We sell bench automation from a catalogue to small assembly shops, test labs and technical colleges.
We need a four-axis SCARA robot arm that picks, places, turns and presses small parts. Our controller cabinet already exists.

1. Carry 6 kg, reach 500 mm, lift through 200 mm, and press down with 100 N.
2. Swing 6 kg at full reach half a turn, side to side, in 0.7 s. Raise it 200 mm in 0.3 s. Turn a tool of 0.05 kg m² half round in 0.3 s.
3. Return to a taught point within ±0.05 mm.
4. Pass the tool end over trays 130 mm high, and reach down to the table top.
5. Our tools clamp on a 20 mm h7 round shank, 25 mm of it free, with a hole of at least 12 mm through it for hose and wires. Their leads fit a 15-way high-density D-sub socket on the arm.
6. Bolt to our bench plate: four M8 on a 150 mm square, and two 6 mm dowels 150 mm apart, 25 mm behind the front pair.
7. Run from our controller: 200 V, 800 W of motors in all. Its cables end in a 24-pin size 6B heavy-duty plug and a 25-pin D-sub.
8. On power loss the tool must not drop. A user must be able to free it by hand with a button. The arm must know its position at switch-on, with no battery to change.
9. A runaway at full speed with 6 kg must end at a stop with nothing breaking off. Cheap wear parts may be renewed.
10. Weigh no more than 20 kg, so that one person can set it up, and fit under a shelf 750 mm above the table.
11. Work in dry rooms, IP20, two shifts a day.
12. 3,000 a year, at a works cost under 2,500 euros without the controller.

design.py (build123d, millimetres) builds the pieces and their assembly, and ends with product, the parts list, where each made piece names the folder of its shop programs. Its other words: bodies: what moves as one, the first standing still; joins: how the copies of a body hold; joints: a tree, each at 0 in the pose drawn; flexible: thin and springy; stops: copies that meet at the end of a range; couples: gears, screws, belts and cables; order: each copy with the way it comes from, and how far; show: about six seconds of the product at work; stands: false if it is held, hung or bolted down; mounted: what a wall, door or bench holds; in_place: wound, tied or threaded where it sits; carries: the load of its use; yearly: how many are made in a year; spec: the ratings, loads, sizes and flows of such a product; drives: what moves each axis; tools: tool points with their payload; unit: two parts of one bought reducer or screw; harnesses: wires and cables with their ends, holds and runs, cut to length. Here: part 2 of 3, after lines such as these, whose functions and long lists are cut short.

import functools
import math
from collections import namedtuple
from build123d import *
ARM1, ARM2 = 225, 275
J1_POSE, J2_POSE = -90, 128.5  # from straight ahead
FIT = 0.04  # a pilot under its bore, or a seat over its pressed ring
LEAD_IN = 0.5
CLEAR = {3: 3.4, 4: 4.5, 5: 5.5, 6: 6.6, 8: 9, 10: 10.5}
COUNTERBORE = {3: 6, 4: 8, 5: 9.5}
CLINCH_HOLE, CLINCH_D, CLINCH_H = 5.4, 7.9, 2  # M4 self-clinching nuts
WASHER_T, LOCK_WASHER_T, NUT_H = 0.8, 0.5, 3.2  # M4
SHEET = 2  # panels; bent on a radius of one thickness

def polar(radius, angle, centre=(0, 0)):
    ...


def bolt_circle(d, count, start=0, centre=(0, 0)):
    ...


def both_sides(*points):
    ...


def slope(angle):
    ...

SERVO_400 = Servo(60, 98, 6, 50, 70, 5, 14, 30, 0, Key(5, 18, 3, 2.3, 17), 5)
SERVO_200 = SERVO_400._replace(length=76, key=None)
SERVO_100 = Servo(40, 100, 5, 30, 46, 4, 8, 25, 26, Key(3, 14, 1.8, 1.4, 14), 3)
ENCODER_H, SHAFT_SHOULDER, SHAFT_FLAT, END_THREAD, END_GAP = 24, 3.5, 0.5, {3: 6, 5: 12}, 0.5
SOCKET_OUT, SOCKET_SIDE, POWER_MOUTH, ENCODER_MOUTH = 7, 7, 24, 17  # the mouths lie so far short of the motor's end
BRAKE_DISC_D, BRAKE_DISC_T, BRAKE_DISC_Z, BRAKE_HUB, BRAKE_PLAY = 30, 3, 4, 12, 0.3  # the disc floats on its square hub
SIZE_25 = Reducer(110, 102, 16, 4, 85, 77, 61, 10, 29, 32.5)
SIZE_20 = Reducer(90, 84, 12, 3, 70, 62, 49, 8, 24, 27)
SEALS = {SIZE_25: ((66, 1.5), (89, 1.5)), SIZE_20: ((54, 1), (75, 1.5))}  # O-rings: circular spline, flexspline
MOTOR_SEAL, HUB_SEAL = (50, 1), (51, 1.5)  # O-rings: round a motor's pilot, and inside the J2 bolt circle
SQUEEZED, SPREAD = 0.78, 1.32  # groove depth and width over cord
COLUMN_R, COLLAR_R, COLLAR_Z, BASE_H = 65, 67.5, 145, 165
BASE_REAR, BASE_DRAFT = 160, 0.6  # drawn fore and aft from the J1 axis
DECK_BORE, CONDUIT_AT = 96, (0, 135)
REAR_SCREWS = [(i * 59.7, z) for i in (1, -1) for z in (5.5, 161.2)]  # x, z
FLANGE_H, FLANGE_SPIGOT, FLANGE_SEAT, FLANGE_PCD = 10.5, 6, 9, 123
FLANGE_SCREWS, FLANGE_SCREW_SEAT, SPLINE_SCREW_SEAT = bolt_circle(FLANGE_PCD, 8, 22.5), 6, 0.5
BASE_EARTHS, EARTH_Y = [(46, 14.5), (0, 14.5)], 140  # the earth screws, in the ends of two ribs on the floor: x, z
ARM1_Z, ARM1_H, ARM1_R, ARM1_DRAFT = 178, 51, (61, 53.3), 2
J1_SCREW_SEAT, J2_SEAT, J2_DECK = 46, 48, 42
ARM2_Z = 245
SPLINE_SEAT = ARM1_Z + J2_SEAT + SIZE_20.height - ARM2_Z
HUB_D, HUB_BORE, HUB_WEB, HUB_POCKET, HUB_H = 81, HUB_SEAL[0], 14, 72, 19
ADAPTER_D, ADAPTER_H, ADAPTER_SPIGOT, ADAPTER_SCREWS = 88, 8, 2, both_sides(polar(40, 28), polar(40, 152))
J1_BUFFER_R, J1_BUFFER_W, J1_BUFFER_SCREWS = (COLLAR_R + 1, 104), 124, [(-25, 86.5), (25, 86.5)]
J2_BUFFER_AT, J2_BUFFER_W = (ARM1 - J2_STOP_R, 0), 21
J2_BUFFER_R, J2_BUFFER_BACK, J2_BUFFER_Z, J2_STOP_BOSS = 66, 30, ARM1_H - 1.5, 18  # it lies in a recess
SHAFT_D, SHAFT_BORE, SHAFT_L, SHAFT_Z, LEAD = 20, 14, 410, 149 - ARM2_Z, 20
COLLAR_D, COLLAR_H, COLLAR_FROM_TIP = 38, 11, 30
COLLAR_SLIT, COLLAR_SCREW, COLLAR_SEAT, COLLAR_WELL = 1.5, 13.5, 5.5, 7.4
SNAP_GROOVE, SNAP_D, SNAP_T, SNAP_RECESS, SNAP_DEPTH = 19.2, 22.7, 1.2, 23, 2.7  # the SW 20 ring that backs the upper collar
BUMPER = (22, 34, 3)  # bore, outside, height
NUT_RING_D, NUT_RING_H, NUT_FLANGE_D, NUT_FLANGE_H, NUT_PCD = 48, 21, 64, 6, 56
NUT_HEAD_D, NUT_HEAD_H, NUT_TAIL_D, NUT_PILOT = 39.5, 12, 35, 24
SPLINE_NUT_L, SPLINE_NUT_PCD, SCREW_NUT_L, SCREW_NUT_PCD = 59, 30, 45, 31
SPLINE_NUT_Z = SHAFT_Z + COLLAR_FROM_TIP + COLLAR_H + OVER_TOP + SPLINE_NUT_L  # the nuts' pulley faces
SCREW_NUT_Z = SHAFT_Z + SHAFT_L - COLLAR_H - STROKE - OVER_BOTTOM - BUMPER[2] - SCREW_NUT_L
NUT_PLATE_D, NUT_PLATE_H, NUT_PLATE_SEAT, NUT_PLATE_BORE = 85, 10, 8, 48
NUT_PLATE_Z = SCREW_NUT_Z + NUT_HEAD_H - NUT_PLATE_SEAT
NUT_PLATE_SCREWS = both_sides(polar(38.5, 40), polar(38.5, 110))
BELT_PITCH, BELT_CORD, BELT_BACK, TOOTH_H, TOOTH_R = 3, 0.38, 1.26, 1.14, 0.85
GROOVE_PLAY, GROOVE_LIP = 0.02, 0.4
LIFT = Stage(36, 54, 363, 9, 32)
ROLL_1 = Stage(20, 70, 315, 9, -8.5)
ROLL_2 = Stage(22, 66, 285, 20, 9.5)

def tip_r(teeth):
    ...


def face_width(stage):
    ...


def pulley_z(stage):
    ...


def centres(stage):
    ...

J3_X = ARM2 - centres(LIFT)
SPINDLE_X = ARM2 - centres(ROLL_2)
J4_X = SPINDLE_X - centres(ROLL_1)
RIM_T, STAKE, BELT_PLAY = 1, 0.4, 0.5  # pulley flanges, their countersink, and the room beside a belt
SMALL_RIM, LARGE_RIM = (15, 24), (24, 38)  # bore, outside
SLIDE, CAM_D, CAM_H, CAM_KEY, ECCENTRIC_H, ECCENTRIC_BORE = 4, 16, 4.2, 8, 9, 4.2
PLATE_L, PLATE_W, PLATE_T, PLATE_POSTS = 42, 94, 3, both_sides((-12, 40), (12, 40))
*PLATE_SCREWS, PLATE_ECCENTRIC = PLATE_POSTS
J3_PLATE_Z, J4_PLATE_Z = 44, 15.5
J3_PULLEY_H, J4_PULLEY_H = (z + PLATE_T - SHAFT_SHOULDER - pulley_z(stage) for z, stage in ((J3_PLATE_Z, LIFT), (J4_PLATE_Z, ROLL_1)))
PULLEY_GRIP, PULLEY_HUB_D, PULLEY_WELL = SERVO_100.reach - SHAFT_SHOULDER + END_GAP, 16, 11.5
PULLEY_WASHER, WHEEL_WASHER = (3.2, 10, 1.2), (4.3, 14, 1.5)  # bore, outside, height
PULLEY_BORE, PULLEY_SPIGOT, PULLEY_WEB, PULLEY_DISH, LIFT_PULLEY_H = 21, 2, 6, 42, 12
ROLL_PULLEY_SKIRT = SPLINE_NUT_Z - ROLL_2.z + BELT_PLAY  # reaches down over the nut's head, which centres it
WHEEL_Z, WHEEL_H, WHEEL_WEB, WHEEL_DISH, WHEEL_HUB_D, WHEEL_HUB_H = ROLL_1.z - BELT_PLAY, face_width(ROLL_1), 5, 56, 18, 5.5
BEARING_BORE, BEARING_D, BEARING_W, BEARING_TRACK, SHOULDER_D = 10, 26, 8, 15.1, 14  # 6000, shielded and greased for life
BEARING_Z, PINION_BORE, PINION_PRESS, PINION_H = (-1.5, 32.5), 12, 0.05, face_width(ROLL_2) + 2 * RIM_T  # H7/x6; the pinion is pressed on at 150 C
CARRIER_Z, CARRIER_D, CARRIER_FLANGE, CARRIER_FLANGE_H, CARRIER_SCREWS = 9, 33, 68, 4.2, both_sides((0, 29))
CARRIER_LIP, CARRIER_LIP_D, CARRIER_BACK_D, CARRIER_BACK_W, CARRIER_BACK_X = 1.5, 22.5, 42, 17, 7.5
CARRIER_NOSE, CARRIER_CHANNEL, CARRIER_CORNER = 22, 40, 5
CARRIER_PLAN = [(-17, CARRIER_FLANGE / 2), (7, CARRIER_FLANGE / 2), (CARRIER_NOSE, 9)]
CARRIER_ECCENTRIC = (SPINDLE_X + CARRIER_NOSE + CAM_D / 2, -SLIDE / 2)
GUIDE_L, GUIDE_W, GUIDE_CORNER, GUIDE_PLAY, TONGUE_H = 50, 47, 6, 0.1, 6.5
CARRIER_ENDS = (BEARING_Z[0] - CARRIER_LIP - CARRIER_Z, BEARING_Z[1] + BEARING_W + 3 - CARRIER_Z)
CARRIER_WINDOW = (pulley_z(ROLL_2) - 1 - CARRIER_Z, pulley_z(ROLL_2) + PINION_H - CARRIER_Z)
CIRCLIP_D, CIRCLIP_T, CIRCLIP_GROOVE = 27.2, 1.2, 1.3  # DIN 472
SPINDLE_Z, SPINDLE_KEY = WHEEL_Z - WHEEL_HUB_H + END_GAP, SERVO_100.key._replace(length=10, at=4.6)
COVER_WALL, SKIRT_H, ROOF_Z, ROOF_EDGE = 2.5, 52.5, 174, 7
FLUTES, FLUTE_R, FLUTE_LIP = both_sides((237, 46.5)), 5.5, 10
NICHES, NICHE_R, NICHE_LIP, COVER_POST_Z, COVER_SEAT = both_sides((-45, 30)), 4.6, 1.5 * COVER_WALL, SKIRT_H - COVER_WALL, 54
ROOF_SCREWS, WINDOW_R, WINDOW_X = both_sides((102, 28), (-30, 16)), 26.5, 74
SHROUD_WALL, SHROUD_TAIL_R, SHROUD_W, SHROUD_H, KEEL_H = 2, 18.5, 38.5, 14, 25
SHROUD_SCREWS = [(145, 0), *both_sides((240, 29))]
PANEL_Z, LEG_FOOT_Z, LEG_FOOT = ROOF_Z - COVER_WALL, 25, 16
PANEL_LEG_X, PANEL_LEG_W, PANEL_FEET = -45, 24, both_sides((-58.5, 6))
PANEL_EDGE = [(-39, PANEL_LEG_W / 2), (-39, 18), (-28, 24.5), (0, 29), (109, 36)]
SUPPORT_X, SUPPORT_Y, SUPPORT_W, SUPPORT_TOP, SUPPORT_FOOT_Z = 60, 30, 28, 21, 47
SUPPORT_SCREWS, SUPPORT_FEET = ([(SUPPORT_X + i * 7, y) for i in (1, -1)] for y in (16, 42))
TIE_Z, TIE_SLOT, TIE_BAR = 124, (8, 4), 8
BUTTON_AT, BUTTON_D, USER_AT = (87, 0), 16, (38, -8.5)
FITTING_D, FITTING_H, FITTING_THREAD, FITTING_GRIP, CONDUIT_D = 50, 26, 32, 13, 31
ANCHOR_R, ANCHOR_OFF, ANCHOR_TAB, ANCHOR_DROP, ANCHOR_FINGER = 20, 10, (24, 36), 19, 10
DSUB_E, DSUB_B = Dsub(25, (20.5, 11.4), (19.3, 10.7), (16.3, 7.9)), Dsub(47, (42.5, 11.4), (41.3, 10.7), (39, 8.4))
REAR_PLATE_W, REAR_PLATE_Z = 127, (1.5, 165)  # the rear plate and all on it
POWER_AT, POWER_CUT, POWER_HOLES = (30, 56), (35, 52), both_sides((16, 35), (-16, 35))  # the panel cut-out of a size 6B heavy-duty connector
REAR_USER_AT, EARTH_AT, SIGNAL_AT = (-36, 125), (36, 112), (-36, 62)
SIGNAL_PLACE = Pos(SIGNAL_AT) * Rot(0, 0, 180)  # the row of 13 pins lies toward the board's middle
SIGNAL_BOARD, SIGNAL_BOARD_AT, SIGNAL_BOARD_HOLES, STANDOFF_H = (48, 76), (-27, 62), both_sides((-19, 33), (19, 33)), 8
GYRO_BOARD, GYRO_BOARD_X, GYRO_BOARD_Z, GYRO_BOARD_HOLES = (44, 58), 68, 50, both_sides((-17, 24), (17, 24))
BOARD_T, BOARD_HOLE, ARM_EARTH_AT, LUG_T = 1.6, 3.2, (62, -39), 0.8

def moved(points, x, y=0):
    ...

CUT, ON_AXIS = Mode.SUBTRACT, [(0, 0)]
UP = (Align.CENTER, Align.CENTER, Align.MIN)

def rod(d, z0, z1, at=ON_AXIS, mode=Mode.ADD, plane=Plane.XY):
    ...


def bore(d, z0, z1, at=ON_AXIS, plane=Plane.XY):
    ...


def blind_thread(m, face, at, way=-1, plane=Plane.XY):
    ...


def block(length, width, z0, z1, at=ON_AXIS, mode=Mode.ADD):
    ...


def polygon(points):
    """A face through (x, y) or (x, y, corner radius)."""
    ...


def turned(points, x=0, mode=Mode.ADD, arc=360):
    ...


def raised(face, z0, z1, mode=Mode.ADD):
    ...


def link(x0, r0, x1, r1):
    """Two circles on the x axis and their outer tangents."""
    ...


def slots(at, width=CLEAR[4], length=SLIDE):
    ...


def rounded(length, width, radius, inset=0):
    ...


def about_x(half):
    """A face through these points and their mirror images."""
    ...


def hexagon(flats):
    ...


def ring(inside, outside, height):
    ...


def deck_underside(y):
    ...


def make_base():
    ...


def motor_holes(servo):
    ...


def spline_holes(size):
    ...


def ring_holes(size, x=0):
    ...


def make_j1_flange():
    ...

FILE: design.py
# ---------------------------------------------------------------- Shaft, nuts and collars
def make_shaft():
    """Tool end: 20 h7 with a 14 bore, a flat and a conical seat."""
    r, ball, start = SHAFT_D / 2, 1.6, 56
    low, high = SHAFT_L - SNAP_DEPTH, SHAFT_L - SNAP_DEPTH + SNAP_T + FIT
    groove = [(r, low), (SNAP_GROOVE / 2, low), (SNAP_GROOVE / 2, high), (r, high)]
    path = Helix(LEAD, LEAD, r + 1)
    turn = sweep(Plane.XZ * Pos(r + 1, 0) * Circle(ball), path, is_frenet=True)
    with BuildPart() as part:
        turned([(SHAFT_BORE / 2, 0), (r - LEAD_IN, 0), (r, LEAD_IN), *groove, (r, SHAFT_L - LEAD_IN), (r - LEAD_IN, SHAFT_L), (SHAFT_BORE / 2, SHAFT_L)])
        for k in range((SHAFT_L - COLLAR_H - start) // LEAD):
            add(Pos(0, 0, start + k * LEAD) * Rot(0, 0, 20) * turn, mode=CUT)
        bore(2 * ball, 0, SHAFT_L, bolt_circle(SHAFT_D + 2.2, 3, 60))
        block(2, SHAFT_D, 10, 20, [(r, 0)], CUT)
        with Locations(Plane.XZ.offset(r - 1.5).location * Pos(0, 15)):
            Cone(0, 2, 2, align=UP, mode=CUT)
    return part.part


def nut(length, pcd):
    head, tail, mid, end = (NUT_HEAD_D - FIT) / 2, NUT_TAIL_D / 2, NUT_HEAD_H + NUT_RING_H / 2, NUT_HEAD_H + NUT_RING_H
    with BuildPart() as part:
        turned([(0, 0), (head, 0), (head, mid - 2), (head + 2, mid), (head, mid + 2), (head, end), (tail, end),
                (tail, length - LEAD_IN), (tail - LEAD_IN, length), (0, length)])
        bore(SHAFT_D + FIT, 0, length)
        bore(NUT_PILOT, 0, PULLEY_SPIGOT + 0.5)
        bore(4, 0, 8, bolt_circle(pcd, 4, 45))
    return part.part


def make_screw_nut():
    return nut(SCREW_NUT_L, SCREW_NUT_PCD)


def make_spline_nut():
    return nut(SPLINE_NUT_L, SPLINE_NUT_PCD)


def make_nut_bearing():
    inside, outside, flange, mid = (NUT_HEAD_D + FIT) / 2, (NUT_RING_D - FIT) / 2, (NUT_FLANGE_D - FIT) / 2, NUT_RING_H / 2
    with BuildPart() as part:
        turned([(inside, 0), (flange, 0), (flange, NUT_FLANGE_H), (outside, NUT_FLANGE_H), (outside, NUT_RING_H - LEAD_IN),
                (outside - LEAD_IN, NUT_RING_H), (inside, NUT_RING_H), (inside, mid + 2), (inside + 2, mid), (inside, mid - 2)])
        bore(CLEAR[4], 0, NUT_FLANGE_H, bolt_circle(NUT_PCD, 6))
    return part.part


def sleeve_profile(inside, outside, height, c=0.3):
    a, b = inside / 2, outside / 2
    return [(a, c), (a + c, 0), (b - c, 0), (b, c), (b, height - c), (b - c, height), (a + c, height), (a, height - c)]


def collar_profile():
    floor = COLLAR_H - SNAP_DEPTH
    return [*sleeve_profile(SHAFT_D, COLLAR_D, COLLAR_H, LEAD_IN)[:-2], (SNAP_RECESS / 2, COLLAR_H), (SNAP_RECESS / 2, floor), (SHAFT_D / 2, floor)]


def make_stop_collar():
    screw = [(COLLAR_SCREW, COLLAR_H / 2)]
    with BuildPart() as part:
        turned(collar_profile())
        block(COLLAR_D / 2, COLLAR_SLIT, 0, COLLAR_H, [(COLLAR_SCREW, 0)], CUT)
        bore(COLLAR_WELL, COLLAR_SEAT, COLLAR_D, screw, Plane.XZ)
        bore(CLEAR[4], 0, COLLAR_SEAT, screw, Plane.XZ)
        bore(4, -COLLAR_D, 0, screw, Plane.XZ)
    return part.part


def open_ring(inside, outside, height):
    with BuildPart() as part:
        add(ring(inside, outside, height))
        block(outside / 2, 4, 0, height, [(-outside / 2, 0)], CUT)
    return part.part


def make_snap_ring():
    return open_ring(SNAP_GROOVE, SNAP_D, SNAP_T)


def make_bumper():
    return ring(*BUMPER)


def make_conduit_fitting():
    """M32 x 1.5; the conduit swivels in its mouth."""
    r = FITTING_D / 2
    with BuildPart() as part:
        turned([(0, 0), (r - 1.5, 0), (r, 9), (r, FITTING_H - 7, 8), (r - 7.5, FITTING_H), (0, FITTING_H)])
        raised(hexagon(46), 0, FITTING_H, Mode.INTERSECT)
        rod(FITTING_THREAD, -FITTING_GRIP, 0)
        bore(26, -FITTING_GRIP, FITTING_H)
        bore(CONDUIT_D, FITTING_H - FITTING_GRIP, FITTING_H)
    return part.part


# ---------------------------------------------------------------- Belt drives
def toothed(teeth):
    """A pulley's outline: round 3GT grooves with rounded lips."""
    tip, groove, step = tip_r(teeth), TOOTH_R + GROOVE_PLAY, 360 / teeth
    middle, lip = tip - TOOTH_H + TOOTH_R, tip - GROOVE_LIP
    angle = math.degrees(math.acos((middle**2 + lip**2 - (groove + GROOVE_LIP) ** 2) / (2 * middle * lip)))
    centre, land = Vector(polar(lip, angle)), Vector(polar(tip, angle))
    flank = centre + (Vector(middle, 0) - centre).normalized() * GROOVE_LIP
    crown = centre + (flank + land - centre * 2).normalized() * GROOVE_LIP
    rise, fall = ([(p.X, side * p.Y) for p in (flank, crown, land)] for side in (1, -1))
    arcs = [fall[::-1], (fall[0], (middle - groove, 0), rise[0]), rise, (rise[2], polar(tip, step / 2), polar(tip, step - angle))]
    return Face(Wire([Edge.make_three_point_arc(*arc).rotate(Axis.Z, k * step) for k in range(teeth) for arc in arcs]))


def pulley(teeth, profile):
    """What the lathe leaves of a toothed bar; the profile's rim lies clear of the teeth."""
    heights = [z for _, z in profile]
    raised(toothed(teeth), min(heights), max(heights))
    turned(profile, mode=Mode.INTERSECT)


def over_teeth(teeth):
    return tip_r(teeth) + 0.2


def keyway(key, shaft, z0, z1):
    block(shaft / 2 + key.hub, key.side, z0, z1, [((shaft / 2 + key.hub) / 2, 0)], CUT)


def set_screw_hole(m, z, plane=Plane.YZ):
    bore(m, 0, 20, [(0, z)], plane)


def staked(rim, z, way, on_hub=False):
    """The seat is upset into the flange's countersink, out of a groove in the hub or the end face."""
    r, s = (rim[0] + FIT) / 2, STAKE
    turned([(r, z - way * s), (r + s, z), (r, z)])
    turned([(r, z), (r - s, z), (r, z + way * s)] if on_hub else [(r - s / 2, z), (r - s, z - way * s), (r - 1.5 * s, z)], mode=CUT)


def flanged_rim(stage, rim):
    """Up the outside of a small pulley: a flange's seat, the teeth, and the foot of the other seat."""
    seat, tip, top = (rim[0] + FIT) / 2, over_teeth(stage.small), RIM_T + face_width(stage)
    return [(seat, 0), (seat, RIM_T), (tip, RIM_T), (tip, top), (seat, top)]


def motor_pulley_top(rim, height):
    inside, seat, c = SERVO_100.shaft / 2, (rim[0] + FIT) / 2, LEAD_IN
    return [(seat, height - c), (seat - c, height), (inside, height)]


def j4_motor_pulley_profile():
    well, floor = PULLEY_WELL / 2, J4_PULLEY_H - PULLEY_GRIP
    return [(SERVO_100.shaft / 2, floor), (well, floor), (well, 0), *flanged_rim(ROLL_1, SMALL_RIM), *motor_pulley_top(SMALL_RIM, J4_PULLEY_H)]


def j4_motor_pulley_blank():
    with BuildPart() as part:
        pulley(ROLL_1.small, j4_motor_pulley_profile())
        keyway(SERVO_100.key, SERVO_100.shaft, J4_PULLEY_H - PULLEY_GRIP, J4_PULLEY_H)
    return part.part


def with_flanges_staked(blank, rim, foot, stage, on_hub):
    with BuildPart() as part:
        add(blank)
        staked(rim, foot, -1)
        staked(rim, foot + face_width(stage) + 2 * RIM_T, 1, on_hub)
    return part.part


def make_j4_motor_pulley():
    return with_flanges_staked(j4_motor_pulley_blank(), SMALL_RIM, 0, ROLL_1, on_hub=True)


def j3_motor_pulley_profile():
    hub, low = PULLEY_HUB_D / 2, J3_PULLEY_H - PULLEY_GRIP
    return [(SERVO_100.shaft / 2, low), (hub - LEAD_IN, low), (hub, low + LEAD_IN), (hub, 0), *flanged_rim(LIFT, LARGE_RIM), *motor_pulley_top(LARGE_RIM, J3_PULLEY_H)]


def j3_motor_pulley_blank():
    with BuildPart() as part:
        pulley(LIFT.small, j3_motor_pulley_profile())
        keyway(SERVO_100.key, SERVO_100.shaft, J3_PULLEY_H - PULLEY_GRIP, J3_PULLEY_H)
    return part.part


def make_j3_motor_pulley():
    return with_flanges_staked(j3_motor_pulley_blank(), LARGE_RIM, 0, LIFT, on_hub=True)


def pinion_profile():
    rim = flanged_rim(ROLL_2, SMALL_RIM)
    return [(PINION_BORE / 2, 0), *rim, (rim[0][0], PINION_H), (PINION_BORE / 2, PINION_H)]


def pinion_blank():
    with BuildPart() as part:
        pulley(ROLL_2.small, pinion_profile())
    return part.part


def make_pinion():
    return with_flanges_staked(pinion_blank(), SMALL_RIM, 0, ROLL_2, on_hub=False)


def pulley_flange_profile(inside, outside):
    return [(inside / 2, 0), (outside / 2, 0), (outside / 2, RIM_T), (inside / 2 + STAKE, RIM_T), (inside / 2, RIM_T - STAKE)]


def make_small_pulley_flange():
    with BuildPart() as part:
        turned(pulley_flange_profile(*SMALL_RIM))
    return part.part


def make_large_pulley_flange():
    with BuildPart() as part:
        turned(pulley_flange_profile(*LARGE_RIM))
    return part.part


def dished_rim(stage, low, high):
    """Up the teeth of a nut's pulley, and down its dish to the bore."""
    tip, dish = over_teeth(stage.large), PULLEY_DISH / 2
    return [(tip, low), (tip, high), (dish, high), (dish, PULLEY_WEB), (PULLEY_BORE / 2, PULLEY_WEB)]


def screw_nut_pulley_profile():
    spigot, low = (NUT_PILOT - FIT) / 2, -PULLEY_SPIGOT
    return [(PULLEY_BORE / 2, low), (spigot - LEAD_IN, low), (spigot, low + LEAD_IN), (spigot, 0), *dished_rim(LIFT, 0, LIFT_PULLEY_H)]


def spline_nut_pulley_profile():
    seat, low = NUT_HEAD_D / 2, -ROLL_PULLEY_SKIRT
    return [(PULLEY_BORE / 2, 0), (seat, 0), (seat, low + LEAD_IN), (seat + LEAD_IN, low), *dished_rim(ROLL_2, low, low + face_width(ROLL_2))]


def nut_pulley(stage, profile, pcd):
    with BuildPart() as part:
        pulley(stage.large, profile)
        bore(CLEAR[4], 0, PULLEY_WEB, bolt_circle(pcd, 4, 45))
    return part.part


def make_screw_nut_pulley():
    return nut_pulley(LIFT, screw_nut_pulley_profile(), SCREW_NUT_PCD)


def make_spline_nut_pulley():
    return nut_pulley(ROLL_2, spline_nut_pulley_profile(), SPLINE_NUT_PCD)


def spindle_pulley_profile():
    inside, hub, tip = BEARING_BORE / 2, WHEEL_HUB_D / 2, over_teeth(ROLL_1.large)
    return [(inside, -WHEEL_HUB_H), (hub - LEAD_IN, -WHEEL_HUB_H), (hub, LEAD_IN - WHEEL_HUB_H), (hub, 0), (tip, 0), (tip, WHEEL_H),
            (WHEEL_DISH / 2, WHEEL_H), (WHEEL_DISH / 2, WHEEL_WEB), (inside, WHEEL_WEB)]


def make_spindle_pulley():
    with BuildPart() as part:
        pulley(ROLL_1.large, spindle_pulley_profile())
        keyway(SPINDLE_KEY, BEARING_BORE, -WHEEL_HUB_H, WHEEL_WEB)
    return part.part


JOURNAL_D, WHEEL_SEAT_D, SHIM_T = BEARING_BORE + 0.005, BEARING_BORE - FIT / 2, BEARING_Z[0] - WHEEL_Z - WHEEL_WEB  # the journals are k5
# Its ground seats for wheel, lower bearing, pinion and upper bearing: diameter, from, to
SPINDLE_SEATS = [(d, z0 - SPINDLE_Z, z1 - SPINDLE_Z) for d, z0, z1 in (
    (WHEEL_SEAT_D, SPINDLE_Z, BEARING_Z[0]), (JOURNAL_D, BEARING_Z[0], BEARING_Z[0] + BEARING_W),
    (PINION_BORE + PINION_PRESS, pulley_z(ROLL_2), BEARING_Z[1]), (JOURNAL_D, BEARING_Z[1], BEARING_Z[1] + BEARING_W))]


def spindle_profile(grinding=0):
    _, (_, _, collar), (seat_d, low, high), (_, _, end) = SPINDLE_SEATS
    journal, seat, shoulder, c = JOURNAL_D / 2 + grinding, seat_d / 2 + grinding, SHOULDER_D / 2, 0.3 + grinding
    return [(0, 0), (journal - c, 0), (journal, c), (journal, collar), (shoulder, collar), (shoulder, low), (seat, low),
            (seat, high - c), (seat - c, high), (journal, high), (journal, end - c), (journal - c, end), (0, end)]


def make_spindle():
    key = SPINDLE_KEY
    with BuildPart() as part:
        turned(spindle_profile())
        add(ring(WHEEL_SEAT_D, SHOULDER_D, SPINDLE_SEATS[0][2]), mode=CUT)
        with BuildSketch(Plane.YZ.offset(BEARING_BORE / 2 - key.depth)):
            SlotCenterToCenter(2 * key.at + key.length, key.side, rotation=90)
        extrude(amount=key.side, mode=CUT)
        blind_thread(4, 0, ON_AXIS, 1)
    return part.part


def make_spindle_shim():
    return ring(BEARING_BORE + 0.1, SHOULDER_D, SHIM_T)


CIRCLIP_Z = BEARING_Z[1] + BEARING_W - CARRIER_Z


def carrier_profile():
    (low, high), lip, seat, body, rim, c = CARRIER_ENDS, CARRIER_LIP_D / 2, BEARING_D / 2, CARRIER_D / 2, CARRIER_FLANGE / 2, 0.3
    back, shelf = CARRIER_BACK_D / 2, CARRIER_FLANGE_H
    return [(lip, low), (body - c, low), (body, low + c), (body, -TONGUE_H), (rim - c, -TONGUE_H), (rim, c - TONGUE_H), (rim, shelf - c), (rim - c, shelf),
            (back, shelf), (back, CARRIER_WINDOW[1] - back + body), (body, CARRIER_WINDOW[1]), (body, high - c), (body - c, high),
            (seat + c, high), (seat, high - c), (seat, low + CARRIER_LIP), (lip, low + CARRIER_LIP)]


def make_carrier():
    (low, high), rim, back, side, r = CARRIER_WINDOW, CARRIER_FLANGE / 2, CARRIER_BACK_W / 2, CARRIER_CHANNEL / 2, CARRIER_CORNER
    strand = Plane.YZ * polygon([(back, low, r), (side, low, r), (side, CARRIER_FLANGE_H), (rim, CARRIER_FLANGE_H), (rim, high), (back, high, r)])
    with BuildPart() as part:
        turned(carrier_profile())
        raised(about_x(CARRIER_PLAN), *CARRIER_ENDS, Mode.INTERSECT)
        block(CARRIER_FLANGE, rim, -TONGUE_H, 0, both_sides((0, (GUIDE_W - GUIDE_PLAY + rim) / 2)), CUT)
        bore(CIRCLIP_D, CIRCLIP_Z, CIRCLIP_Z + CIRCLIP_GROOVE)
        raised(slots(CARRIER_SCREWS), 0, CARRIER_FLANGE_H, CUT)
        with BuildPart(mode=CUT):  # the belt's window
            extrude(strand, rim, both=True)
            mirror(about=Plane.XZ)
            block(rim, CARRIER_BACK_W + 2 * r, low, high, [(CARRIER_BACK_X - rim / 2, 0)])
    return part.part


def make_eccentric():
    """About its screw, drawn in the middle of its throw."""
    with BuildPart() as part:
        rod(CAM_D, 0, CAM_H, [(0, SLIDE / 2)])
        raised(hexagon(CAM_KEY), CAM_H, ECCENTRIC_H)
        bore(ECCENTRIC_BORE, 0, ECCENTRIC_H)
    return part.part


def bearing_ring(d, play):
    r, track, mid, c = d / 2, BEARING_TRACK / 2 + play, BEARING_W / 2, math.copysign(0.3, BEARING_TRACK - d)
    with BuildPart() as part:
        turned([(r, abs(c)), (r + c, 0), (track, 0), (track, mid - 1.5), (track - 1, mid), (track, mid + 1.5), (track, BEARING_W), (r + c, BEARING_W), (r, BEARING_W - abs(c))])
    return part.part


def make_bearing_inner_ring():
    return bearing_ring(BEARING_BORE, 0)


def make_bearing_outer_ring():
    return bearing_ring(BEARING_D, FIT / 2)


def make_circlip():
    return open_ring(CARRIER_LIP_D, CIRCLIP_D, CIRCLIP_T)


def belt(stage):
    """From the small pulley's axis along x."""
    small, large, span = tip_r(stage.small), tip_r(stage.large), centres(stage)
    angle = math.degrees(math.acos((small - large) / span))
    start, end = Vector(polar(small - TOOTH_H + TOOTH_R, angle)), Vector(polar(large - TOOTH_H + TOOTH_R, angle, (span, 0)))
    teeth = [start + (end - start).normalized() * s for s in range(3 * BELT_PITCH, int((end - start).length) - 3 * BELT_PITCH, BELT_PITCH)]
    with BuildSketch() as face:
        add(link(0, small + BELT_BACK, span, large + BELT_BACK))
        add(link(0, small, span, large), mode=CUT)
        with Locations(*both_sides(*[(p.X, p.Y) for p in teeth])):
            Circle(TOOTH_R)
    with BuildPart() as part:
        raised(face.sketch, 0, stage.width)
    return part.part


def make_lift_belt():
    return belt(LIFT)


def make_first_roll_belt():
    return belt(ROLL_1)


def make_second_roll_belt():
    return belt(ROLL_2)


def motor_plate_face():
    """The eccentric stands in the notch at one corner, and bears on its edge."""
    x, y = PLATE_L / 2, PLATE_W / 2
    edge, side = PLATE_ECCENTRIC[0] - CAM_D / 2, PLATE_ECCENTRIC[1] + (CAM_D + SLIDE) / 2 + 1
    with BuildSketch() as face:
        add(polygon([(-x, -y, 3), (edge, -y, 1), (edge, side, 3), (x, side, 3), (x, y, 3), (-x, y, 3)]))
        Circle(SERVO_100.pilot / 2 + 0.15, mode=CUT)
        add(slots(PLATE_SCREWS), mode=CUT)
    return face.sketch


def make_motor_plate():
    with BuildPart() as part:
        raised(motor_plate_face(), 0, PLATE_T)
        bore(SERVO_100.screw, 0, PLATE_T, motor_holes(SERVO_100))
    return part.part


# ---------------------------------------------------------------- Servo motors: flange face at z = 0, shaft down
def servo_section(servo, corner):
    a, b = servo.side / 2, servo.side / 2 - corner
    return polygon([(a, -b), (a, b), (b, a), (-b, a), (-a, b), (-a, -b), (-b, -a), (b, -a)])


def socket_at(servo, side):
    return servo.side / 2 + SOCKET_OUT, side * SOCKET_SIDE


def stator_top(servo):
    return servo.length - ENCODER_H - servo.brake


def stator(servo):
    top, mouth = stator_top(servo), servo.length - POWER_MOUTH
    with BuildPart() as part:
        raised(servo_section(servo, 1), 0, servo.flange)
        raised(servo_section(servo, servo.side / 5 + 2), servo.flange, top)
        bore(COUNTERBORE[servo.screw], servo.flange, top, motor_holes(servo))
        bore(CLEAR[servo.screw], 0, servo.flange, motor_holes(servo))
        rod(servo.pilot - FIT, -2.5, 0)
        bore(servo.shaft + 3 + FIT, -2.5, top)
        bore(servo.side / 2 + 1, 11, top - 7)
        block(2 * SOCKET_OUT, 13, mouth - 14, mouth, [socket_at(servo, -1)])
        if servo.brake:  # the windings' leads pass the brake in a duct
            block(2.5, 10, top - 10, mouth - 14, [(servo.side / 2 + 1.25, -SOCKET_SIDE)])
        block(10, 10, mouth - 9, mouth, [socket_at(servo, -1)], CUT)
    return part.part


def rotor(servo):
    top, r, key = servo.length - ENCODER_H, servo.shaft / 2, servo.key
    with BuildPart() as part:
        rod(servo.shaft - FIT / 2, -servo.reach, 0)
        chamfer(part.edges().group_by(Axis.Z)[0], LEAD_IN)
        rod(servo.shaft + 3, -SHAFT_SHOULDER, top + 5)
        rod(servo.side / 2, 11 + FIT, stator_top(servo) - 7 - FIT)  # magnets
        rod(servo.side / 2 + 4, top + 5, top + 6)  # code disc
        if servo.brake:
            block(BRAKE_HUB, BRAKE_HUB, stator_top(servo) + 1, stator_top(servo) + 2 * BRAKE_DISC_Z + BRAKE_DISC_T - 1)
        if key:
            block(2 * key.depth, key.side, -key.at - key.length / 2, -key.at + key.length / 2, [(r, 0)], CUT)
            bore(servo.end_screw, -servo.reach, END_THREAD[servo.end_screw] - servo.reach)
        else:
            block(2 * SHAFT_FLAT, servo.shaft, -servo.reach, -SHAFT_SHOULDER - 1, [(r, 0)], CUT)
    return part.part


def encoder(servo):
    foot, mouth = servo.length - ENCODER_H, servo.length - ENCODER_MOUTH
    with BuildPart() as part:
        raised(servo_section(servo, servo.side / 5 + 6), foot, servo.length)
        chamfer(part.edges().group_by(Axis.Z)[-1], 3)
        bore(servo.side / 2 + 8, foot, servo.length - 5)
        block(2 * SOCKET_OUT, 13, foot, mouth, [socket_at(servo, 1)])
        block(7.3, 10.3, mouth - 6, mouth, [socket_at(servo, 1)], CUT)
    return part.part


def make_j1_stator():
    return stator(SERVO_400)


def make_j1_rotor():
    return rotor(SERVO_400)


def make_j1_encoder():
    return encoder(SERVO_400)


def make_j2_stator():
    return stator(SERVO_200)


def make_j2_rotor():
    return rotor(SERVO_200)


def make_j2_encoder():
    return encoder(SERVO_200)


def make_shaft_stator():
    return stator(SERVO_100)


def make_shaft_rotor():
    return rotor(SERVO_100)


def make_shaft_encoder():
    return encoder(SERVO_100)


def make_brake():
    with BuildPart() as part:
        raised(servo_section(SERVO_100, SERVO_100.side / 5 + 6), 0, SERVO_100.brake)
        bore(1.5 * BRAKE_HUB, 0, SERVO_100.brake)
        bore(BRAKE_DISC_D + 2, BRAKE_DISC_Z - 0.05, BRAKE_DISC_Z + BRAKE_DISC_T + 0.05)
    return part.part


def make_brake_disc():
    with BuildPart() as part:
        rod(BRAKE_DISC_D, 0, BRAKE_DISC_T)
        block(BRAKE_HUB + BRAKE_PLAY, BRAKE_HUB + BRAKE_PLAY, 0, BRAKE_DISC_T, mode=CUT)
    return part.part


def parallel_key(key):
    with BuildPart() as part:
        Box(key.side, key.side, key.length)
    return part.part


def make_key():
    return parallel_key(SERVO_400.key)


def make_pulley_key():
    return parallel_key(SERVO_100.key)


def make_spindle_key():
    return parallel_key(SPINDLE_KEY)


# ---------------------------------------------------------------- Strain wave reducers: circular spline's face at z = 0
J1_HUB = (SHAFT_SHOULDER - FLANGE_SPIGOT - FLANGE_SEAT, SERVO_400.reach + END_GAP - FLANGE_SPIGOT - FLANGE_SEAT)
J2_HUB, J2_LOCK_Z, HUB_OUTSIDE = (SPLINE_SEAT + SHAFT_SHOULDER - HUB_H - ADAPTER_H, SIZE_20.spline_h), -1.5, 28  # both hubs stop on their shafts' shoulders
PAD_D, PAD_H, END_WASHER_T = 3.2, 1.5, 2


def seal_groove(seal, face, way):
    inside, cord = seal
    middle, half, floor = (inside + cord) / 2, SPREAD * cord / 2, face + way * SQUEEZED * cord
    turned([(middle - half, face), (middle + half, face), (middle + half, floor), (middle - half, floor)], mode=CUT)


def raceway(size, play):
    r, mid = size.spline_d / 2 + 1 + play, (size.spline_h + size.ring_top) / 2
    return [(r, mid - 2.5), (r + 2.5, mid), (r, mid + 2.5)]


def circular_spline(size):
    with BuildPart() as part:
        turned(sleeve_profile(size.cam + 1.3, size.spline_d - FIT, size.spline_h))
        bore(CLEAR[size.screw], 0, size.spline_h, spline_holes(size))
        seal_groove(SEALS[size][0], 0, 1)
    return part.part


def inner_ring(size):
    track, inside, top = raceway(size, 0), size.cam / 2 + 2, size.ring_top - 1
    with BuildPart() as part:
        turned([(inside, size.spline_h), (track[0][0], size.spline_h), *track, (track[0][0], top), (inside, top)])
        bore(size.screw, size.spline_h, top, spline_holes(size))
    return part.part


def outer_ring(size):
    track, rim, foot = raceway(size, FIT), (size.d - FIT) / 2, size.spline_h + 0.8
    with BuildPart() as part:
        turned([(rim, foot + LEAD_IN), (rim - LEAD_IN, foot), (track[0][0], foot), *track, (track[0][0], size.ring_top), (rim, size.ring_top)])
        bore(size.screw, foot, size.ring_top, ring_holes(size))
    return part.part


def flexspline(size):
    inside, wall, rim, hub = size.cam / 2 + FIT, 0.5, (size.d - FIT) / 2, size.spline_d / 2 + 1
    with BuildPart() as part:
        turned([(inside, 1), (inside + wall, 1), (inside + wall, size.ring_top + 1, 1), (hub, size.ring_top + 1), (hub, size.ring_top), (rim, size.ring_top),
                (rim, size.height - LEAD_IN), (rim - LEAD_IN, size.height), (hub, size.height), (hub, size.ring_top + 1 + wall), (inside, size.ring_top + 1 + wall, 1 + wall)])
        bore(CLEAR[size.screw], size.ring_top, size.height, ring_holes(size))
        seal_groove(SEALS[size][1], size.height, -1)
    return part.part

def wave_generator(size, hub):
    with BuildPart() as part:
        rod(size.cam, 1, size.spline_h)
        add(Pos(0, 0, size.spline_h - 1.5) * ring(0.8 * size.cam, size.cam - 2.5, 1.5), mode=CUT)
        rod(HUB_OUTSIDE, *hub)
        bore(SERVO_400.shaft, *hub)
    return part.part


def make_j1_circular_spline():
    return circular_spline(SIZE_25)


def make_j1_inner_ring():
    return inner_ring(SIZE_25)


def make_j1_outer_ring():
    return outer_ring(SIZE_25)


def make_j1_flexspline():
    return flexspline(SIZE_25)


def make_j1_wave_generator():
    with BuildPart() as part:
        add(wave_generator(SIZE_25, J1_HUB))
        keyway(SERVO_400.key, SERVO_400.shaft, *J1_HUB)
    return part.part


def make_j2_circular_spline():
    return circular_spline(SIZE_20)


def make_j2_inner_ring():
    return inner_ring(SIZE_20)


def make_j2_outer_ring():
    return outer_ring(SIZE_20)


def make_j2_flexspline():
    return flexspline(SIZE_20)


def make_j2_wave_generator():
    with BuildPart() as part:
        add(wave_generator(SIZE_20, J2_HUB))
        set_screw_hole(4, J2_LOCK_Z)
        set_screw_hole(4, J2_LOCK_Z, Plane.XZ)
    return part.part


def make_brass_pad():
    with BuildPart() as part:
        rod(PAD_D, 0, PAD_H)
    return part.part


def make_end_washer():
    return ring(CLEAR[5], 18, END_WASHER_T)


def o_ring(inside, cord):
    with BuildPart() as part:
        Torus((inside + cord) / 2, cord / 2)
    return part.part


def in_groove(inside, cord):
    """An O-ring midway between its groove's floor and the face at z = 0, drawn unsqueezed"""
    return Pos(0, 0, SQUEEZED * cord / 2) * o_ring(inside, cord)


# ---------------------------------------------------------------- Panels, sockets and boards
def z_section(top, drop, foot):
    """A sheet from x = top to a leg behind x = 0, down by drop and on into a foot."""
    t = SHEET
    return polygon([(top, 0), (-t, 0, 2 * t), (-t, t - drop, t), (-t - foot, t - drop), (-t - foot, -drop), (0, -drop, 2 * t), (0, -t, t), (top, -t)])


def dsub_posts(shell, at):
    return moved(both_sides((0, shell.posts / 2)), *at)


def dsub_outline(size, grow=0):
    """A D of that length and width over its rounded corners, its ends leaning 10 degrees."""
    x, r = size[1] / 2 + grow, 2.5 + grow
    wide = size[0] / 2 + grow - r + r / slope(40)
    narrow = wide - 2 * x * slope(10)
    return polygon([(-x, -wide, r), (x, -narrow, r), (x, narrow, r), (-x, wide, r)])


def top_panel_face():
    with BuildSketch() as face:
        add(about_x([PANEL_EDGE[0], *[(x, y, 3) for x, y in PANEL_EDGE[1:]]]))
        Circle(FITTING_THREAD / 2 + 0.2, mode=CUT)
        with Locations(BUTTON_AT):
            Circle(BUTTON_D / 2 + 0.15, mode=CUT)
        add(Pos(USER_AT) * dsub_outline(DSUB_E.cut), mode=CUT)
        with Locations(*SUPPORT_SCREWS):
            Circle(CLEAR[4] / 2, mode=CUT)
    return face.sketch


def make_top_panel():
    drop = PANEL_Z - LEG_FOOT_Z
    with BuildPart() as part:
        raised(top_panel_face(), -SHEET, 0)
        extrude(Plane.XZ * Pos(PANEL_LEG_X, 0) * z_section(PANEL_EDGE[0][0] - PANEL_LEG_X, drop, LEG_FOOT), PANEL_LEG_W / 2, both=True)
        bore(CLEAR[4], -drop, SHEET - drop, PANEL_FEET)
        bore(CLINCH_HOLE, -SHEET, 0, ROOF_SCREWS)
        bore(BOARD_HOLE, -SHEET, 0, dsub_posts(DSUB_E, USER_AT))
    return part.part


TIE_SLOTS = [TIE_Z - PANEL_Z + side * (TIE_BAR + TIE_SLOT[1]) / 2 for side in (1, -1)]


def make_panel_support():
    drop = PANEL_Z - SHEET - SUPPORT_FOOT_Z
    with BuildPart() as part:
        side = Plane((0, SUPPORT_Y, -SHEET), x_dir=(0, -1, 0), z_dir=(-1, 0, 0))
        extrude(side * z_section(SUPPORT_TOP, drop, LEG_FOOT), SUPPORT_W / 2, both=True)
        bore(CLINCH_HOLE, -2 * SHEET, 0, moved(SUPPORT_SCREWS, -SUPPORT_X))
        bore(CLEAR[4], -drop - SHEET, -drop, moved(SUPPORT_FEET, -SUPPORT_X))
        for z in TIE_SLOTS:
            block(TIE_SLOT[0], 4 * SHEET, z - TIE_SLOT[1] / 2, z + TIE_SLOT[1] / 2, [(0, SUPPORT_Y)], CUT)
    return part.part


def anchor_face(fold_end):
    """The ring and its tab, with the fold as far as x = fold_end."""
    (near, far), side = ANCHOR_TAB, SHEET - ANCHOR_OFF + 0.5
    with BuildSketch() as face:
        Circle(ANCHOR_R)
        add(polygon([(side, 0), (ANCHOR_OFF, 0), (ANCHOR_OFF, far, 2), (fold_end, far), (fold_end, near), (side, near)]))
        Circle(FITTING_THREAD / 2 + 0.2, mode=CUT)
    return face.sketch


def anchor_finger(top, fold_end):
    """Down along -x, from the ring's top face at x = top."""
    (near, far), middle, half = ANCHOR_TAB, top - ANCHOR_DROP, ANCHOR_FINGER / 2
    with BuildSketch() as face:
        add(polygon([(fold_end, near), (fold_end, far), (middle - half, far, 2), (middle - half, -half, 2), (middle + half, -half, 2), (middle + half, near, 1)]))
        with Locations((middle, half + 1.5)):
            Rectangle(half, 3, mode=CUT)
    return face.sketch


def make_cable_anchor():
    """Clamped under a conduit fitting's nut; the wires are tied to its finger."""
    t, x = SHEET, -ANCHOR_OFF
    with BuildPart() as part:
        raised(anchor_face(x + t), -t, 0)
        fold = [(0, 0), (x - t, 0, 2 * t), (x - t, -3 * t), (x, -3 * t), (x, -t, t), (0, -t)]
        extrude(Plane.XZ.offset(-ANCHOR_TAB[1]) * polygon(fold), ANCHOR_TAB[1] - ANCHOR_TAB[0])
        extrude(Plane((x, 0, 0), x_dir=(0, 0, 1), z_dir=(-1, 0, 0)) * anchor_finger(0, -2 * t), t)
    return part.part


def rear_plate_face():
    """x and z of the base, as seen from inside."""
    low, high = REAR_PLATE_Z
    with BuildSketch() as face:
        with Locations((0, (low + high) / 2)):
            RectangleRounded(REAR_PLATE_W, high - low, 3)
        with Locations(*REAR_SCREWS):
            Circle(CLEAR[3] / 2, mode=CUT)
        with Locations(POWER_AT):
            RectangleRounded(*POWER_CUT, 1, mode=CUT)
        add(Pos(REAR_USER_AT) * dsub_outline(DSUB_E.cut), mode=CUT)
        add(SIGNAL_PLACE * dsub_outline(DSUB_B.cut), mode=CUT)
    return face.sketch


STANDOFFS, STANDOFF_D, POWER_SCREWS = moved(SIGNAL_BOARD_HOLES, *SIGNAL_BOARD_AT), 4.2, moved(POWER_HOLES, *POWER_AT)
REAR_HOLES = [(CLINCH_HOLE, POWER_SCREWS), (STANDOFF_D, STANDOFFS), (4, [EARTH_AT]), (BOARD_HOLE, dsub_posts(DSUB_B, SIGNAL_AT) + dsub_posts(DSUB_E, REAR_USER_AT))]


def make_rear_plate():
    with BuildPart() as part:
        raised(rear_plate_face(), 0, SHEET)
        for d, places in REAR_HOLES:
            bore(d, 0, SHEET, places)
    return part.part


DSUB_FLANGE, USER_DEPTH, BUTTON_DEPTH, JACK_THREAD = 1, 8, 22, 6
DSUB_SHELL = 6  # over the flange; the posts end level with it
USER_PINS = [(2 * i, 2.3 * j) for i in (-1, 0, 1) for j in range(-2, 3)]
SIGNAL_PINS = [(2.84 * (k % 2 - 0.5), 1.385 * (k - 12)) for k in range(25)]
POWER_FLANGE, POWER_BODY, POWER_INSERT = (43, 80, 4), (43, 60, 28), (2, 18)  # width, length, height; the insert's back and face
POWER_ROWS = [[(5.4 * (i - 1.5), 5.4 * (j - 2.5)) for i in range(4)] for j in range(6)]
POWER_EARTHS, LEVER_PIVOT, LEVER_PIN, LEVER_T = [(0, -21), (0, 21)], (0, 14), 5, 1.2


def make_user_socket():
    with BuildPart() as part:
        block(12.5, DSUB_E.posts + 6, 0, DSUB_FLANGE)
        raised(dsub_outline(DSUB_E.body), -USER_DEPTH, 0)
        raised(dsub_outline(DSUB_E.shell), 0, DSUB_FLANGE + DSUB_SHELL)
        bore(BOARD_HOLE, 0, DSUB_FLANGE, dsub_posts(DSUB_E, (0, 0)))
        bore(1, 2, DSUB_FLANGE + DSUB_SHELL, USER_PINS)
    return part.part


def make_signal_socket():
    with BuildPart() as part:
        block(12.5, DSUB_B.posts + 6, 0, STANDOFF_H - SHEET)
        raised(dsub_outline(DSUB_B.shell, 0.5), -DSUB_SHELL, 0)
        raised(dsub_outline(DSUB_B.shell), -DSUB_SHELL, 0, CUT)
        rod(1, -5.5, 0, SIGNAL_PINS)
        bore(3, 0, STANDOFF_H, dsub_posts(DSUB_B, (0, 0)))
    return part.part


def make_power_socket():
    (back, face), (_, length, height) = POWER_INSERT, POWER_BODY
    pins = [pin for row in POWER_ROWS for pin in row]
    with BuildPart() as part:
        for *size, top in (POWER_FLANGE, POWER_BODY):
            raised(rounded(*size, 4), 0, top)
        rod(LEVER_PIN, -length / 2 - 3, length / 2 + 3, [LEVER_PIVOT], plane=Plane.XZ)
        raised(rounded(*POWER_CUT, 1), 0, back, CUT)
        raised(rounded(*POWER_CUT, 1), face, height, CUT)
        rod(1.6, face, height - 2, pins)
        block(8, 1, face, height, POWER_EARTHS)  # the earth contacts make first and break last
        block(3, 4, face, height, [(POWER_CUT[0] / 2 - 1.5, 8)])  # key
        bore(CLEAR[4], 0, POWER_FLANGE[2], POWER_HOLES)
    return part.part


def make_locking_lever():
    """Shut: its hooks lie over the pegs of the cable's hood, whose gland grips the cable. Its cheeks spring against the housing."""
    cheek = polygon([(7, 8, 3), (7, 22, 2), (-3, 28, 2), (-3, 39, 2.5), (6, 39.5, 1), (6, 44, 2), (-12, 44, 4), (-38, 29, 3), (-38, 18, 3)])
    inside = POWER_BODY[1] / 2
    with BuildPart() as part:
        extrude(Plane.XZ.offset(inside) * cheek, LEVER_T)
        mirror(about=Plane.XZ)
        rod(8, -inside, inside, [(-32, 24)], plane=Plane.XZ)
        bore(LEVER_PIN, -2 * inside, 2 * inside, [LEVER_PIVOT], Plane.XZ)
    return part.part


def jack_post(height):
    with BuildPart() as part:
        raised(hexagon(4.75), 0, height)
        rod(3, -JACK_THREAD, 0)
        bore(2.4, 0.6, height)
    return part.part


def make_jack_post():
    return jack_post(DSUB_SHELL)


def make_short_jack_post():
    return jack_post(DSUB_SHELL - SHEET)


def make_release_button():
    with BuildPart() as part:
        rod(BUTTON_D - 2, -BUTTON_DEPTH, 0)
        rod(BUTTON_D, -10, 11)
        chamfer(part.edges().group_by(Axis.Z)[-1], 0.6)
        rod(BUTTON_D + 4, 0, 5)
    return part.part


def hex_nut(m, flats, height):
    with BuildPart() as part:
        raised(hexagon(flats), 0, height)
        bore(m, 0, height)
    return part.part


def make_panel_nut():
    with BuildPart() as part:
        rod(CLINCH_D, 0, CLINCH_H)
        rod(CLINCH_HOLE, -0.9, 0)
        bore(4, -0.9, CLINCH_H)
    return part.part


def board(size, holes):
    with BuildPart() as part:
        block(*size, 0, BOARD_T)
        bore(BOARD_HOLE, 0, BOARD_T, holes)
    return part.part


def make_signal_board():
    return board(SIGNAL_BOARD, SIGNAL_BOARD_HOLES)


def make_gyro_board():
    return board(GYRO_BOARD, GYRO_BOARD_HOLES)


def make_earth_stud():
    with BuildPart() as part:
        rod(4, 0, 10)
    return part.part


@functools.cache
def screw(name):
    """A socket screw by its standard's name, such as ISO4762 M4x12."""
    standard, size = name.split(" M")
    m, length = map(int, size.split("x"))
    with BuildPart() as part:
        rod(m, -length, 0)
        chamfer(part.edges().group_by(Axis.Z)[0], 0.11 * m)
        if standard == "ISO4762":
            head, key = {3: (5.5, 2.5), 4: (7, 3), 5: (8.5, 4), 6: (10, 5), 8: (13, 6), 10: (16, 8)}[m]
            rod(head, 0, m)
            chamfer(part.edges().group_by(Axis.Z)[-1], 0.08 * m)
            raised(hexagon(key), 0.45 * m, m, CUT)
        elif standard == "ISO7380":
            rod(1.9 * m, 0, 0.55 * m)
            fillet(part.edges().group_by(Axis.Z)[-1], 0.47 * m)
            raised(hexagon(0.64 * m), 0.2 * m, m, CUT)
        else:
            raised(hexagon(m / 2), -m / 2, 0, CUT)
    return part.part


# ---------------------------------------------------------------- Places
OVER = Rot(180, 0, 0)
TO_X, TO_Y = Rot(0, 90, 0), Rot(-90, 0, 0)
DECK = Pos(0, 0, BASE_H)
INNER = Pos(0, 0, ARM1_Z) * Rot(0, 0, J1_POSE - 90)
OUTER = INNER * Pos(ARM1, 0, ARM2_Z - ARM1_Z) * Rot(0, 0, J2_POSE)
REAR = Plane.XZ.offset(-BASE_REAR - SHEET).location  # z points into the base
PANEL = OUTER * Pos(0, 0, PANEL_Z)
POWER = REAR * Pos(POWER_AT) * OVER
USER_SOCKETS = [REAR * Pos(REAR_USER_AT) * OVER, PANEL * Pos(USER_AT)]
J1_GEAR = DECK * Pos(0, 0, FLANGE_SEAT)
J2_GEAR = OUTER * Pos(0, 0, SPLINE_SEAT) * OVER
J2_OUTPUT = INNER * Pos(ARM1, 0, J2_SEAT + SIZE_20.height) * OVER
J1_MOTOR = DECK * Pos(0, 0, -FLANGE_SPIGOT) * Rot(0, 0, 90) * OVER
J2_MOTOR = OUTER * Pos(0, 0, HUB_H + ADAPTER_H)
J3_PLATE, J4_PLATE = OUTER * Pos(J3_X, 0, J3_PLATE_Z), OUTER * Pos(J4_X, 0, J4_PLATE_Z)
J3_TURN, J4_TURN = Rot(0, 0, 90), Rot(0, 0, 180)  # J3's sockets look sideways, so that the J4 motor lifts out past it
J3_MOTOR, J4_MOTOR = (plate * Pos(0, 0, PLATE_T) * turn for plate, turn in ((J3_PLATE, J3_TURN), (J4_PLATE, J4_TURN)))
J3_PULLEY, J4_PULLEY = (OUTER * Pos(x, 0, pulley_z(stage)) * turn for x, stage, turn in ((J3_X, LIFT, J3_TURN), (J4_X, ROLL_1, J4_TURN)))
BRAKES = [motor * Pos(0, 0, stator_top(SERVO_100)) for motor in (J3_MOTOR, J4_MOTOR)]
PULLEY_ENDS = [motor * Pos(0, 0, -SERVO_100.reach - END_GAP) * OVER for motor in (J3_MOTOR, J4_MOTOR)]
SPINDLE = OUTER * Pos(SPINDLE_X, 0)
WHEEL_END = SPINDLE * Pos(0, 0, WHEEL_Z - WHEEL_HUB_H) * OVER
SCREW_NUT = OUTER * Pos(ARM2, 0, SCREW_NUT_Z)
SPLINE_NUT = OUTER * Pos(ARM2, 0, SPLINE_NUT_Z) * OVER
SHAFT = OUTER * Pos(ARM2, 0, SHAFT_Z)
COLLARS = [SHAFT * Pos(0, 0, z) for z in (COLLAR_FROM_TIP, SHAFT_L - COLLAR_H)]
ECCENTRICS = [OUTER * Pos(*CARRIER_ECCENTRIC, CARRIER_Z), J3_PLATE * Pos(PLATE_ECCENTRIC), J4_PLATE * Pos(PLATE_ECCENTRIC)]
BAR_Y = J1_BUFFER_SCREWS[0][1]


def on(frame, points, z, turn=Location()):
    return [frame * Pos(x, y, z) * turn for x, y in points]


def in_shaft(key, shaft, z):
    return Pos(shaft / 2 - key.depth + key.side / 2, 0, z)


def beside_belt(x, stage):
    return [OUTER * Pos(x, 0, stage.z - BELT_PLAY) * OVER, OUTER * Pos(x, 0, stage.z + stage.width + BELT_PLAY)]


SLOT_SEATS = [on(SPINDLE, CARRIER_SCREWS, CARRIER_Z + CARRIER_FLANGE_H), on(J3_PLATE, PLATE_SCREWS, PLATE_T), on(J4_PLATE, PLATE_SCREWS, PLATE_T)]
ON_WASHERS = [[place * Pos(0, 0, WASHER_T) for place in seats] for seats in SLOT_SEATS]
ON_LUGS = [REAR * Pos(*EARTH_AT, SHEET + LUG_T), OUTER * Pos(*ARM_EARTH_AT, COVER_POST_Z + LUG_T), *[Pos(x, EARTH_Y + LUG_T, z) * TO_Y for x, z in BASE_EARTHS]]
ANCHORS = [Pos(*CONDUIT_AT, deck_underside(CONDUIT_AT[1] - ANCHOR_R)) * Rot(0, 0, -90), PANEL * Pos(0, 0, -SHEET) * Rot(0, 0, 90)]
SCREWS = {
    "J1 spline screw": ("ISO4762 M4x35", on(DECK, spline_holes(SIZE_25), SPLINE_SCREW_SEAT, OVER)),
    "J1 motor screw": ("ISO4762 M5x14", on(J1_MOTOR, motor_holes(SERVO_400), SERVO_400.flange)),
    "J1 end screw": ("ISO4762 M5x12", on(J1_GEAR, ON_AXIS, J1_HUB[1] + END_WASHER_T)),
    "J1 flange screw": ("ISO4762 M4x14", on(DECK, FLANGE_SCREWS, FLANGE_SCREW_SEAT)),
    "J1 arm screw": ("ISO4762 M4x35", on(INNER, ring_holes(SIZE_25), J1_SCREW_SEAT)),
    "J1 buffer screw": ("ISO4762 M10x16", on(DECK, J1_BUFFER_SCREWS, 0)),
    "J2 buffer screw": ("ISO4762 M10x16", on(INNER, [J2_BUFFER_AT], J2_BUFFER_Z)),
    "J2 arm screw": ("ISO4762 M3x20", on(INNER, ring_holes(SIZE_20, ARM1), J2_DECK, OVER)),
    "J2 spline screw": ("ISO4762 M3x25", on(OUTER, spline_holes(SIZE_20), HUB_WEB)),
    "J2 motor screw": ("ISO4762 M5x12", on(J2_MOTOR, motor_holes(SERVO_200), SERVO_200.flange)),
    "J2 flange screw": ("ISO4762 M4x16", on(OUTER, ADAPTER_SCREWS, HUB_H + ADAPTER_H)),
    "J2 set screw": ("ISO4026 M4x5", [J2_GEAR * Pos(SERVO_200.shaft / 2 - SHAFT_FLAT + 5, 0, J2_LOCK_Z) * TO_X,
                                      J2_GEAR * Pos(0, -SERVO_200.shaft / 2 - PAD_H - 5, J2_LOCK_Z) * TO_Y * OVER]),
    "Spline nut screw": ("ISO4762 M4x12", on(SPLINE_NUT, bolt_circle(NUT_PCD, 6), NUT_HEAD_H, OVER)),
    "Screw nut screw": ("ISO4762 M4x14", on(SCREW_NUT, bolt_circle(NUT_PCD, 6), NUT_HEAD_H + NUT_FLANGE_H)),
    "Roll pulley screw": ("ISO4762 M4x12", on(SPLINE_NUT, bolt_circle(SPLINE_NUT_PCD, 4, 45), -PULLEY_WEB, OVER)),
    "Lift pulley screw": ("ISO4762 M4x12", on(SCREW_NUT, bolt_circle(SCREW_NUT_PCD, 4, 45), -PULLEY_WEB, OVER)),
    "Nut plate screw": ("ISO4762 M4x16", on(OUTER, moved(NUT_PLATE_SCREWS, ARM2), NUT_PLATE_Z + NUT_PLATE_H)),
    "Carrier screw": ("ISO4762 M4x12", ON_WASHERS[0]),
    "J3 motor screw": ("ISO4762 M4x8", on(J3_MOTOR, motor_holes(SERVO_100), SERVO_100.flange)),
    "J4 motor screw": ("ISO4762 M4x8", on(J4_MOTOR, motor_holes(SERVO_100), SERVO_100.flange)),
    "J3 plate screw": ("ISO4762 M4x12", ON_WASHERS[1]),
    "J4 plate screw": ("ISO4762 M4x12", ON_WASHERS[2]),
    "Eccentric screw": ("ISO4762 M4x16", [place * Pos(0, 0, ECCENTRIC_H) for place in ECCENTRICS]),
    "Pulley screw": ("ISO7380 M3x6", [place * Pos(0, 0, PULLEY_WASHER[2]) for place in PULLEY_ENDS]),
    "Spindle screw": ("ISO7380 M4x10", on(WHEEL_END, ON_AXIS, WHEEL_WASHER[2])),
    "Collar screw": ("ISO4762 M4x16", [place * Pos(COLLAR_SCREW, -COLLAR_SEAT, COLLAR_H / 2) * TO_Y * OVER for place in COLLARS]),
    "Shroud screw": ("ISO4762 M3x8", on(OUTER, SHROUD_SCREWS, -SHROUD_WALL, OVER)),
    "Gyro board screw": ("ISO4762 M3x8", on(OUTER, moved(GYRO_BOARD_HOLES, GYRO_BOARD_X), GYRO_BOARD_Z + BOARD_T)),
    "Signal board screw": ("ISO4762 M3x8", on(REAR, STANDOFFS, STANDOFF_H + BOARD_T)),
    "Leg screw": ("ISO4762 M4x10", on(OUTER, SUPPORT_FEET, SUPPORT_FOOT_Z + SHEET) + on(OUTER, PANEL_FEET, LEG_FOOT_Z + SHEET)),
    "Panel screw": ("ISO7380 M4x6", on(PANEL, SUPPORT_SCREWS, 0)),
    "Earth screw": ("ISO4762 M4x8", [ON_LUGS[1] * Pos(0, 0, LOCK_WASHER_T)]),
    "Base earth screw": ("ISO4762 M4x8", [place * Pos(0, 0, LOCK_WASHER_T) for place in ON_LUGS[2:]]),
    "Cover screw": ("ISO7380 M4x10", on(OUTER, FLUTES + NICHES, COVER_SEAT)),
    "Roof screw": ("ISO7380 M4x8", on(OUTER, ROOF_SCREWS, ROOF_Z)),
    "Rear plate screw": ("ISO7380 M3x8", on(REAR, REAR_SCREWS, 0, OVER)),
    "Power socket screw": ("ISO4762 M4x10", on(POWER, POWER_HOLES, POWER_FLANGE[2])),
}


def screws(name):
    standard, places = SCREWS[name]
    return [place * screw(standard) for place in places]


if __name__ == "__main__":
    eccentric, plate, collar, nut_bearing = make_eccentric(), make_motor_plate(), make_stop_collar(), make_nut_bearing()
    shaft_stator, shaft_rotor, shaft_encoder = make_shaft_stator(), make_shaft_rotor(), make_shaft_encoder()
    brake, brake_disc, pulley_key, pulley_washer = make_brake(), make_brake_disc(), make_pulley_key(), ring(*PULLEY_WASHER)
    small_flange, large_flange = make_small_pulley_flange(), make_large_pulley_flange()
    bearing_inner, bearing_outer = make_bearing_inner_ring(), make_bearing_outer_ring()
    fitting, fitting_nut, m4_nut = make_conduit_fitting(), hex_nut(FITTING_THREAD, 38, 5), hex_nut(4, 7, NUT_H)
    panel_nut, post_nut, anchor = make_panel_nut(), hex_nut(3, 5.5, 2.4), make_cable_anchor()
    washer, lock_washer = ring(4.3, 9, WASHER_T), ring(4.3, 8, LOCK_WASHER_T)
    user_socket, long_post, short_post, standoff = make_user_socket(), make_jack_post(), make_short_jack_post(), ring(3, STANDOFF_D, STANDOFF_H)
    assembly = Compound(children=[
        Location() * make_base(),  # Base-1
        DECK * make_j1_flange(),  # J1 flange-1
        *[place * OVER * in_groove(*MOTOR_SEAL) for place in (J1_MOTOR, J2_MOTOR)],  # Motor seal
        J1_MOTOR * make_j1_stator(),  # J1 stator-1
        J1_MOTOR * make_j1_rotor(),  # J1 rotor-1
        J1_MOTOR * make_j1_encoder(),  # J1 encoder-1
        J1_MOTOR * in_shaft(SERVO_400.key, SERVO_400.shaft, -SERVO_400.key.at) * make_key(),  # Key-1
        J1_GEAR * make_j1_circular_spline(),  # J1 circular spline-1
        J1_GEAR * make_j1_inner_ring(),  # J1 inner ring-1
        J1_GEAR * make_j1_outer_ring(),  # J1 outer ring-1
        J1_GEAR * make_j1_flexspline(),  # J1 flexspline-1
        J1_GEAR * Rot(0, 0, 90) * make_j1_wave_generator(),  # J1 wave generator-1
        J1_GEAR * Pos(0, 0, J1_HUB[1]) * make_end_washer(),  # End washer-1
        J1_GEAR * in_groove(*SEALS[SIZE_25][0]),  # J1 spline seal-1
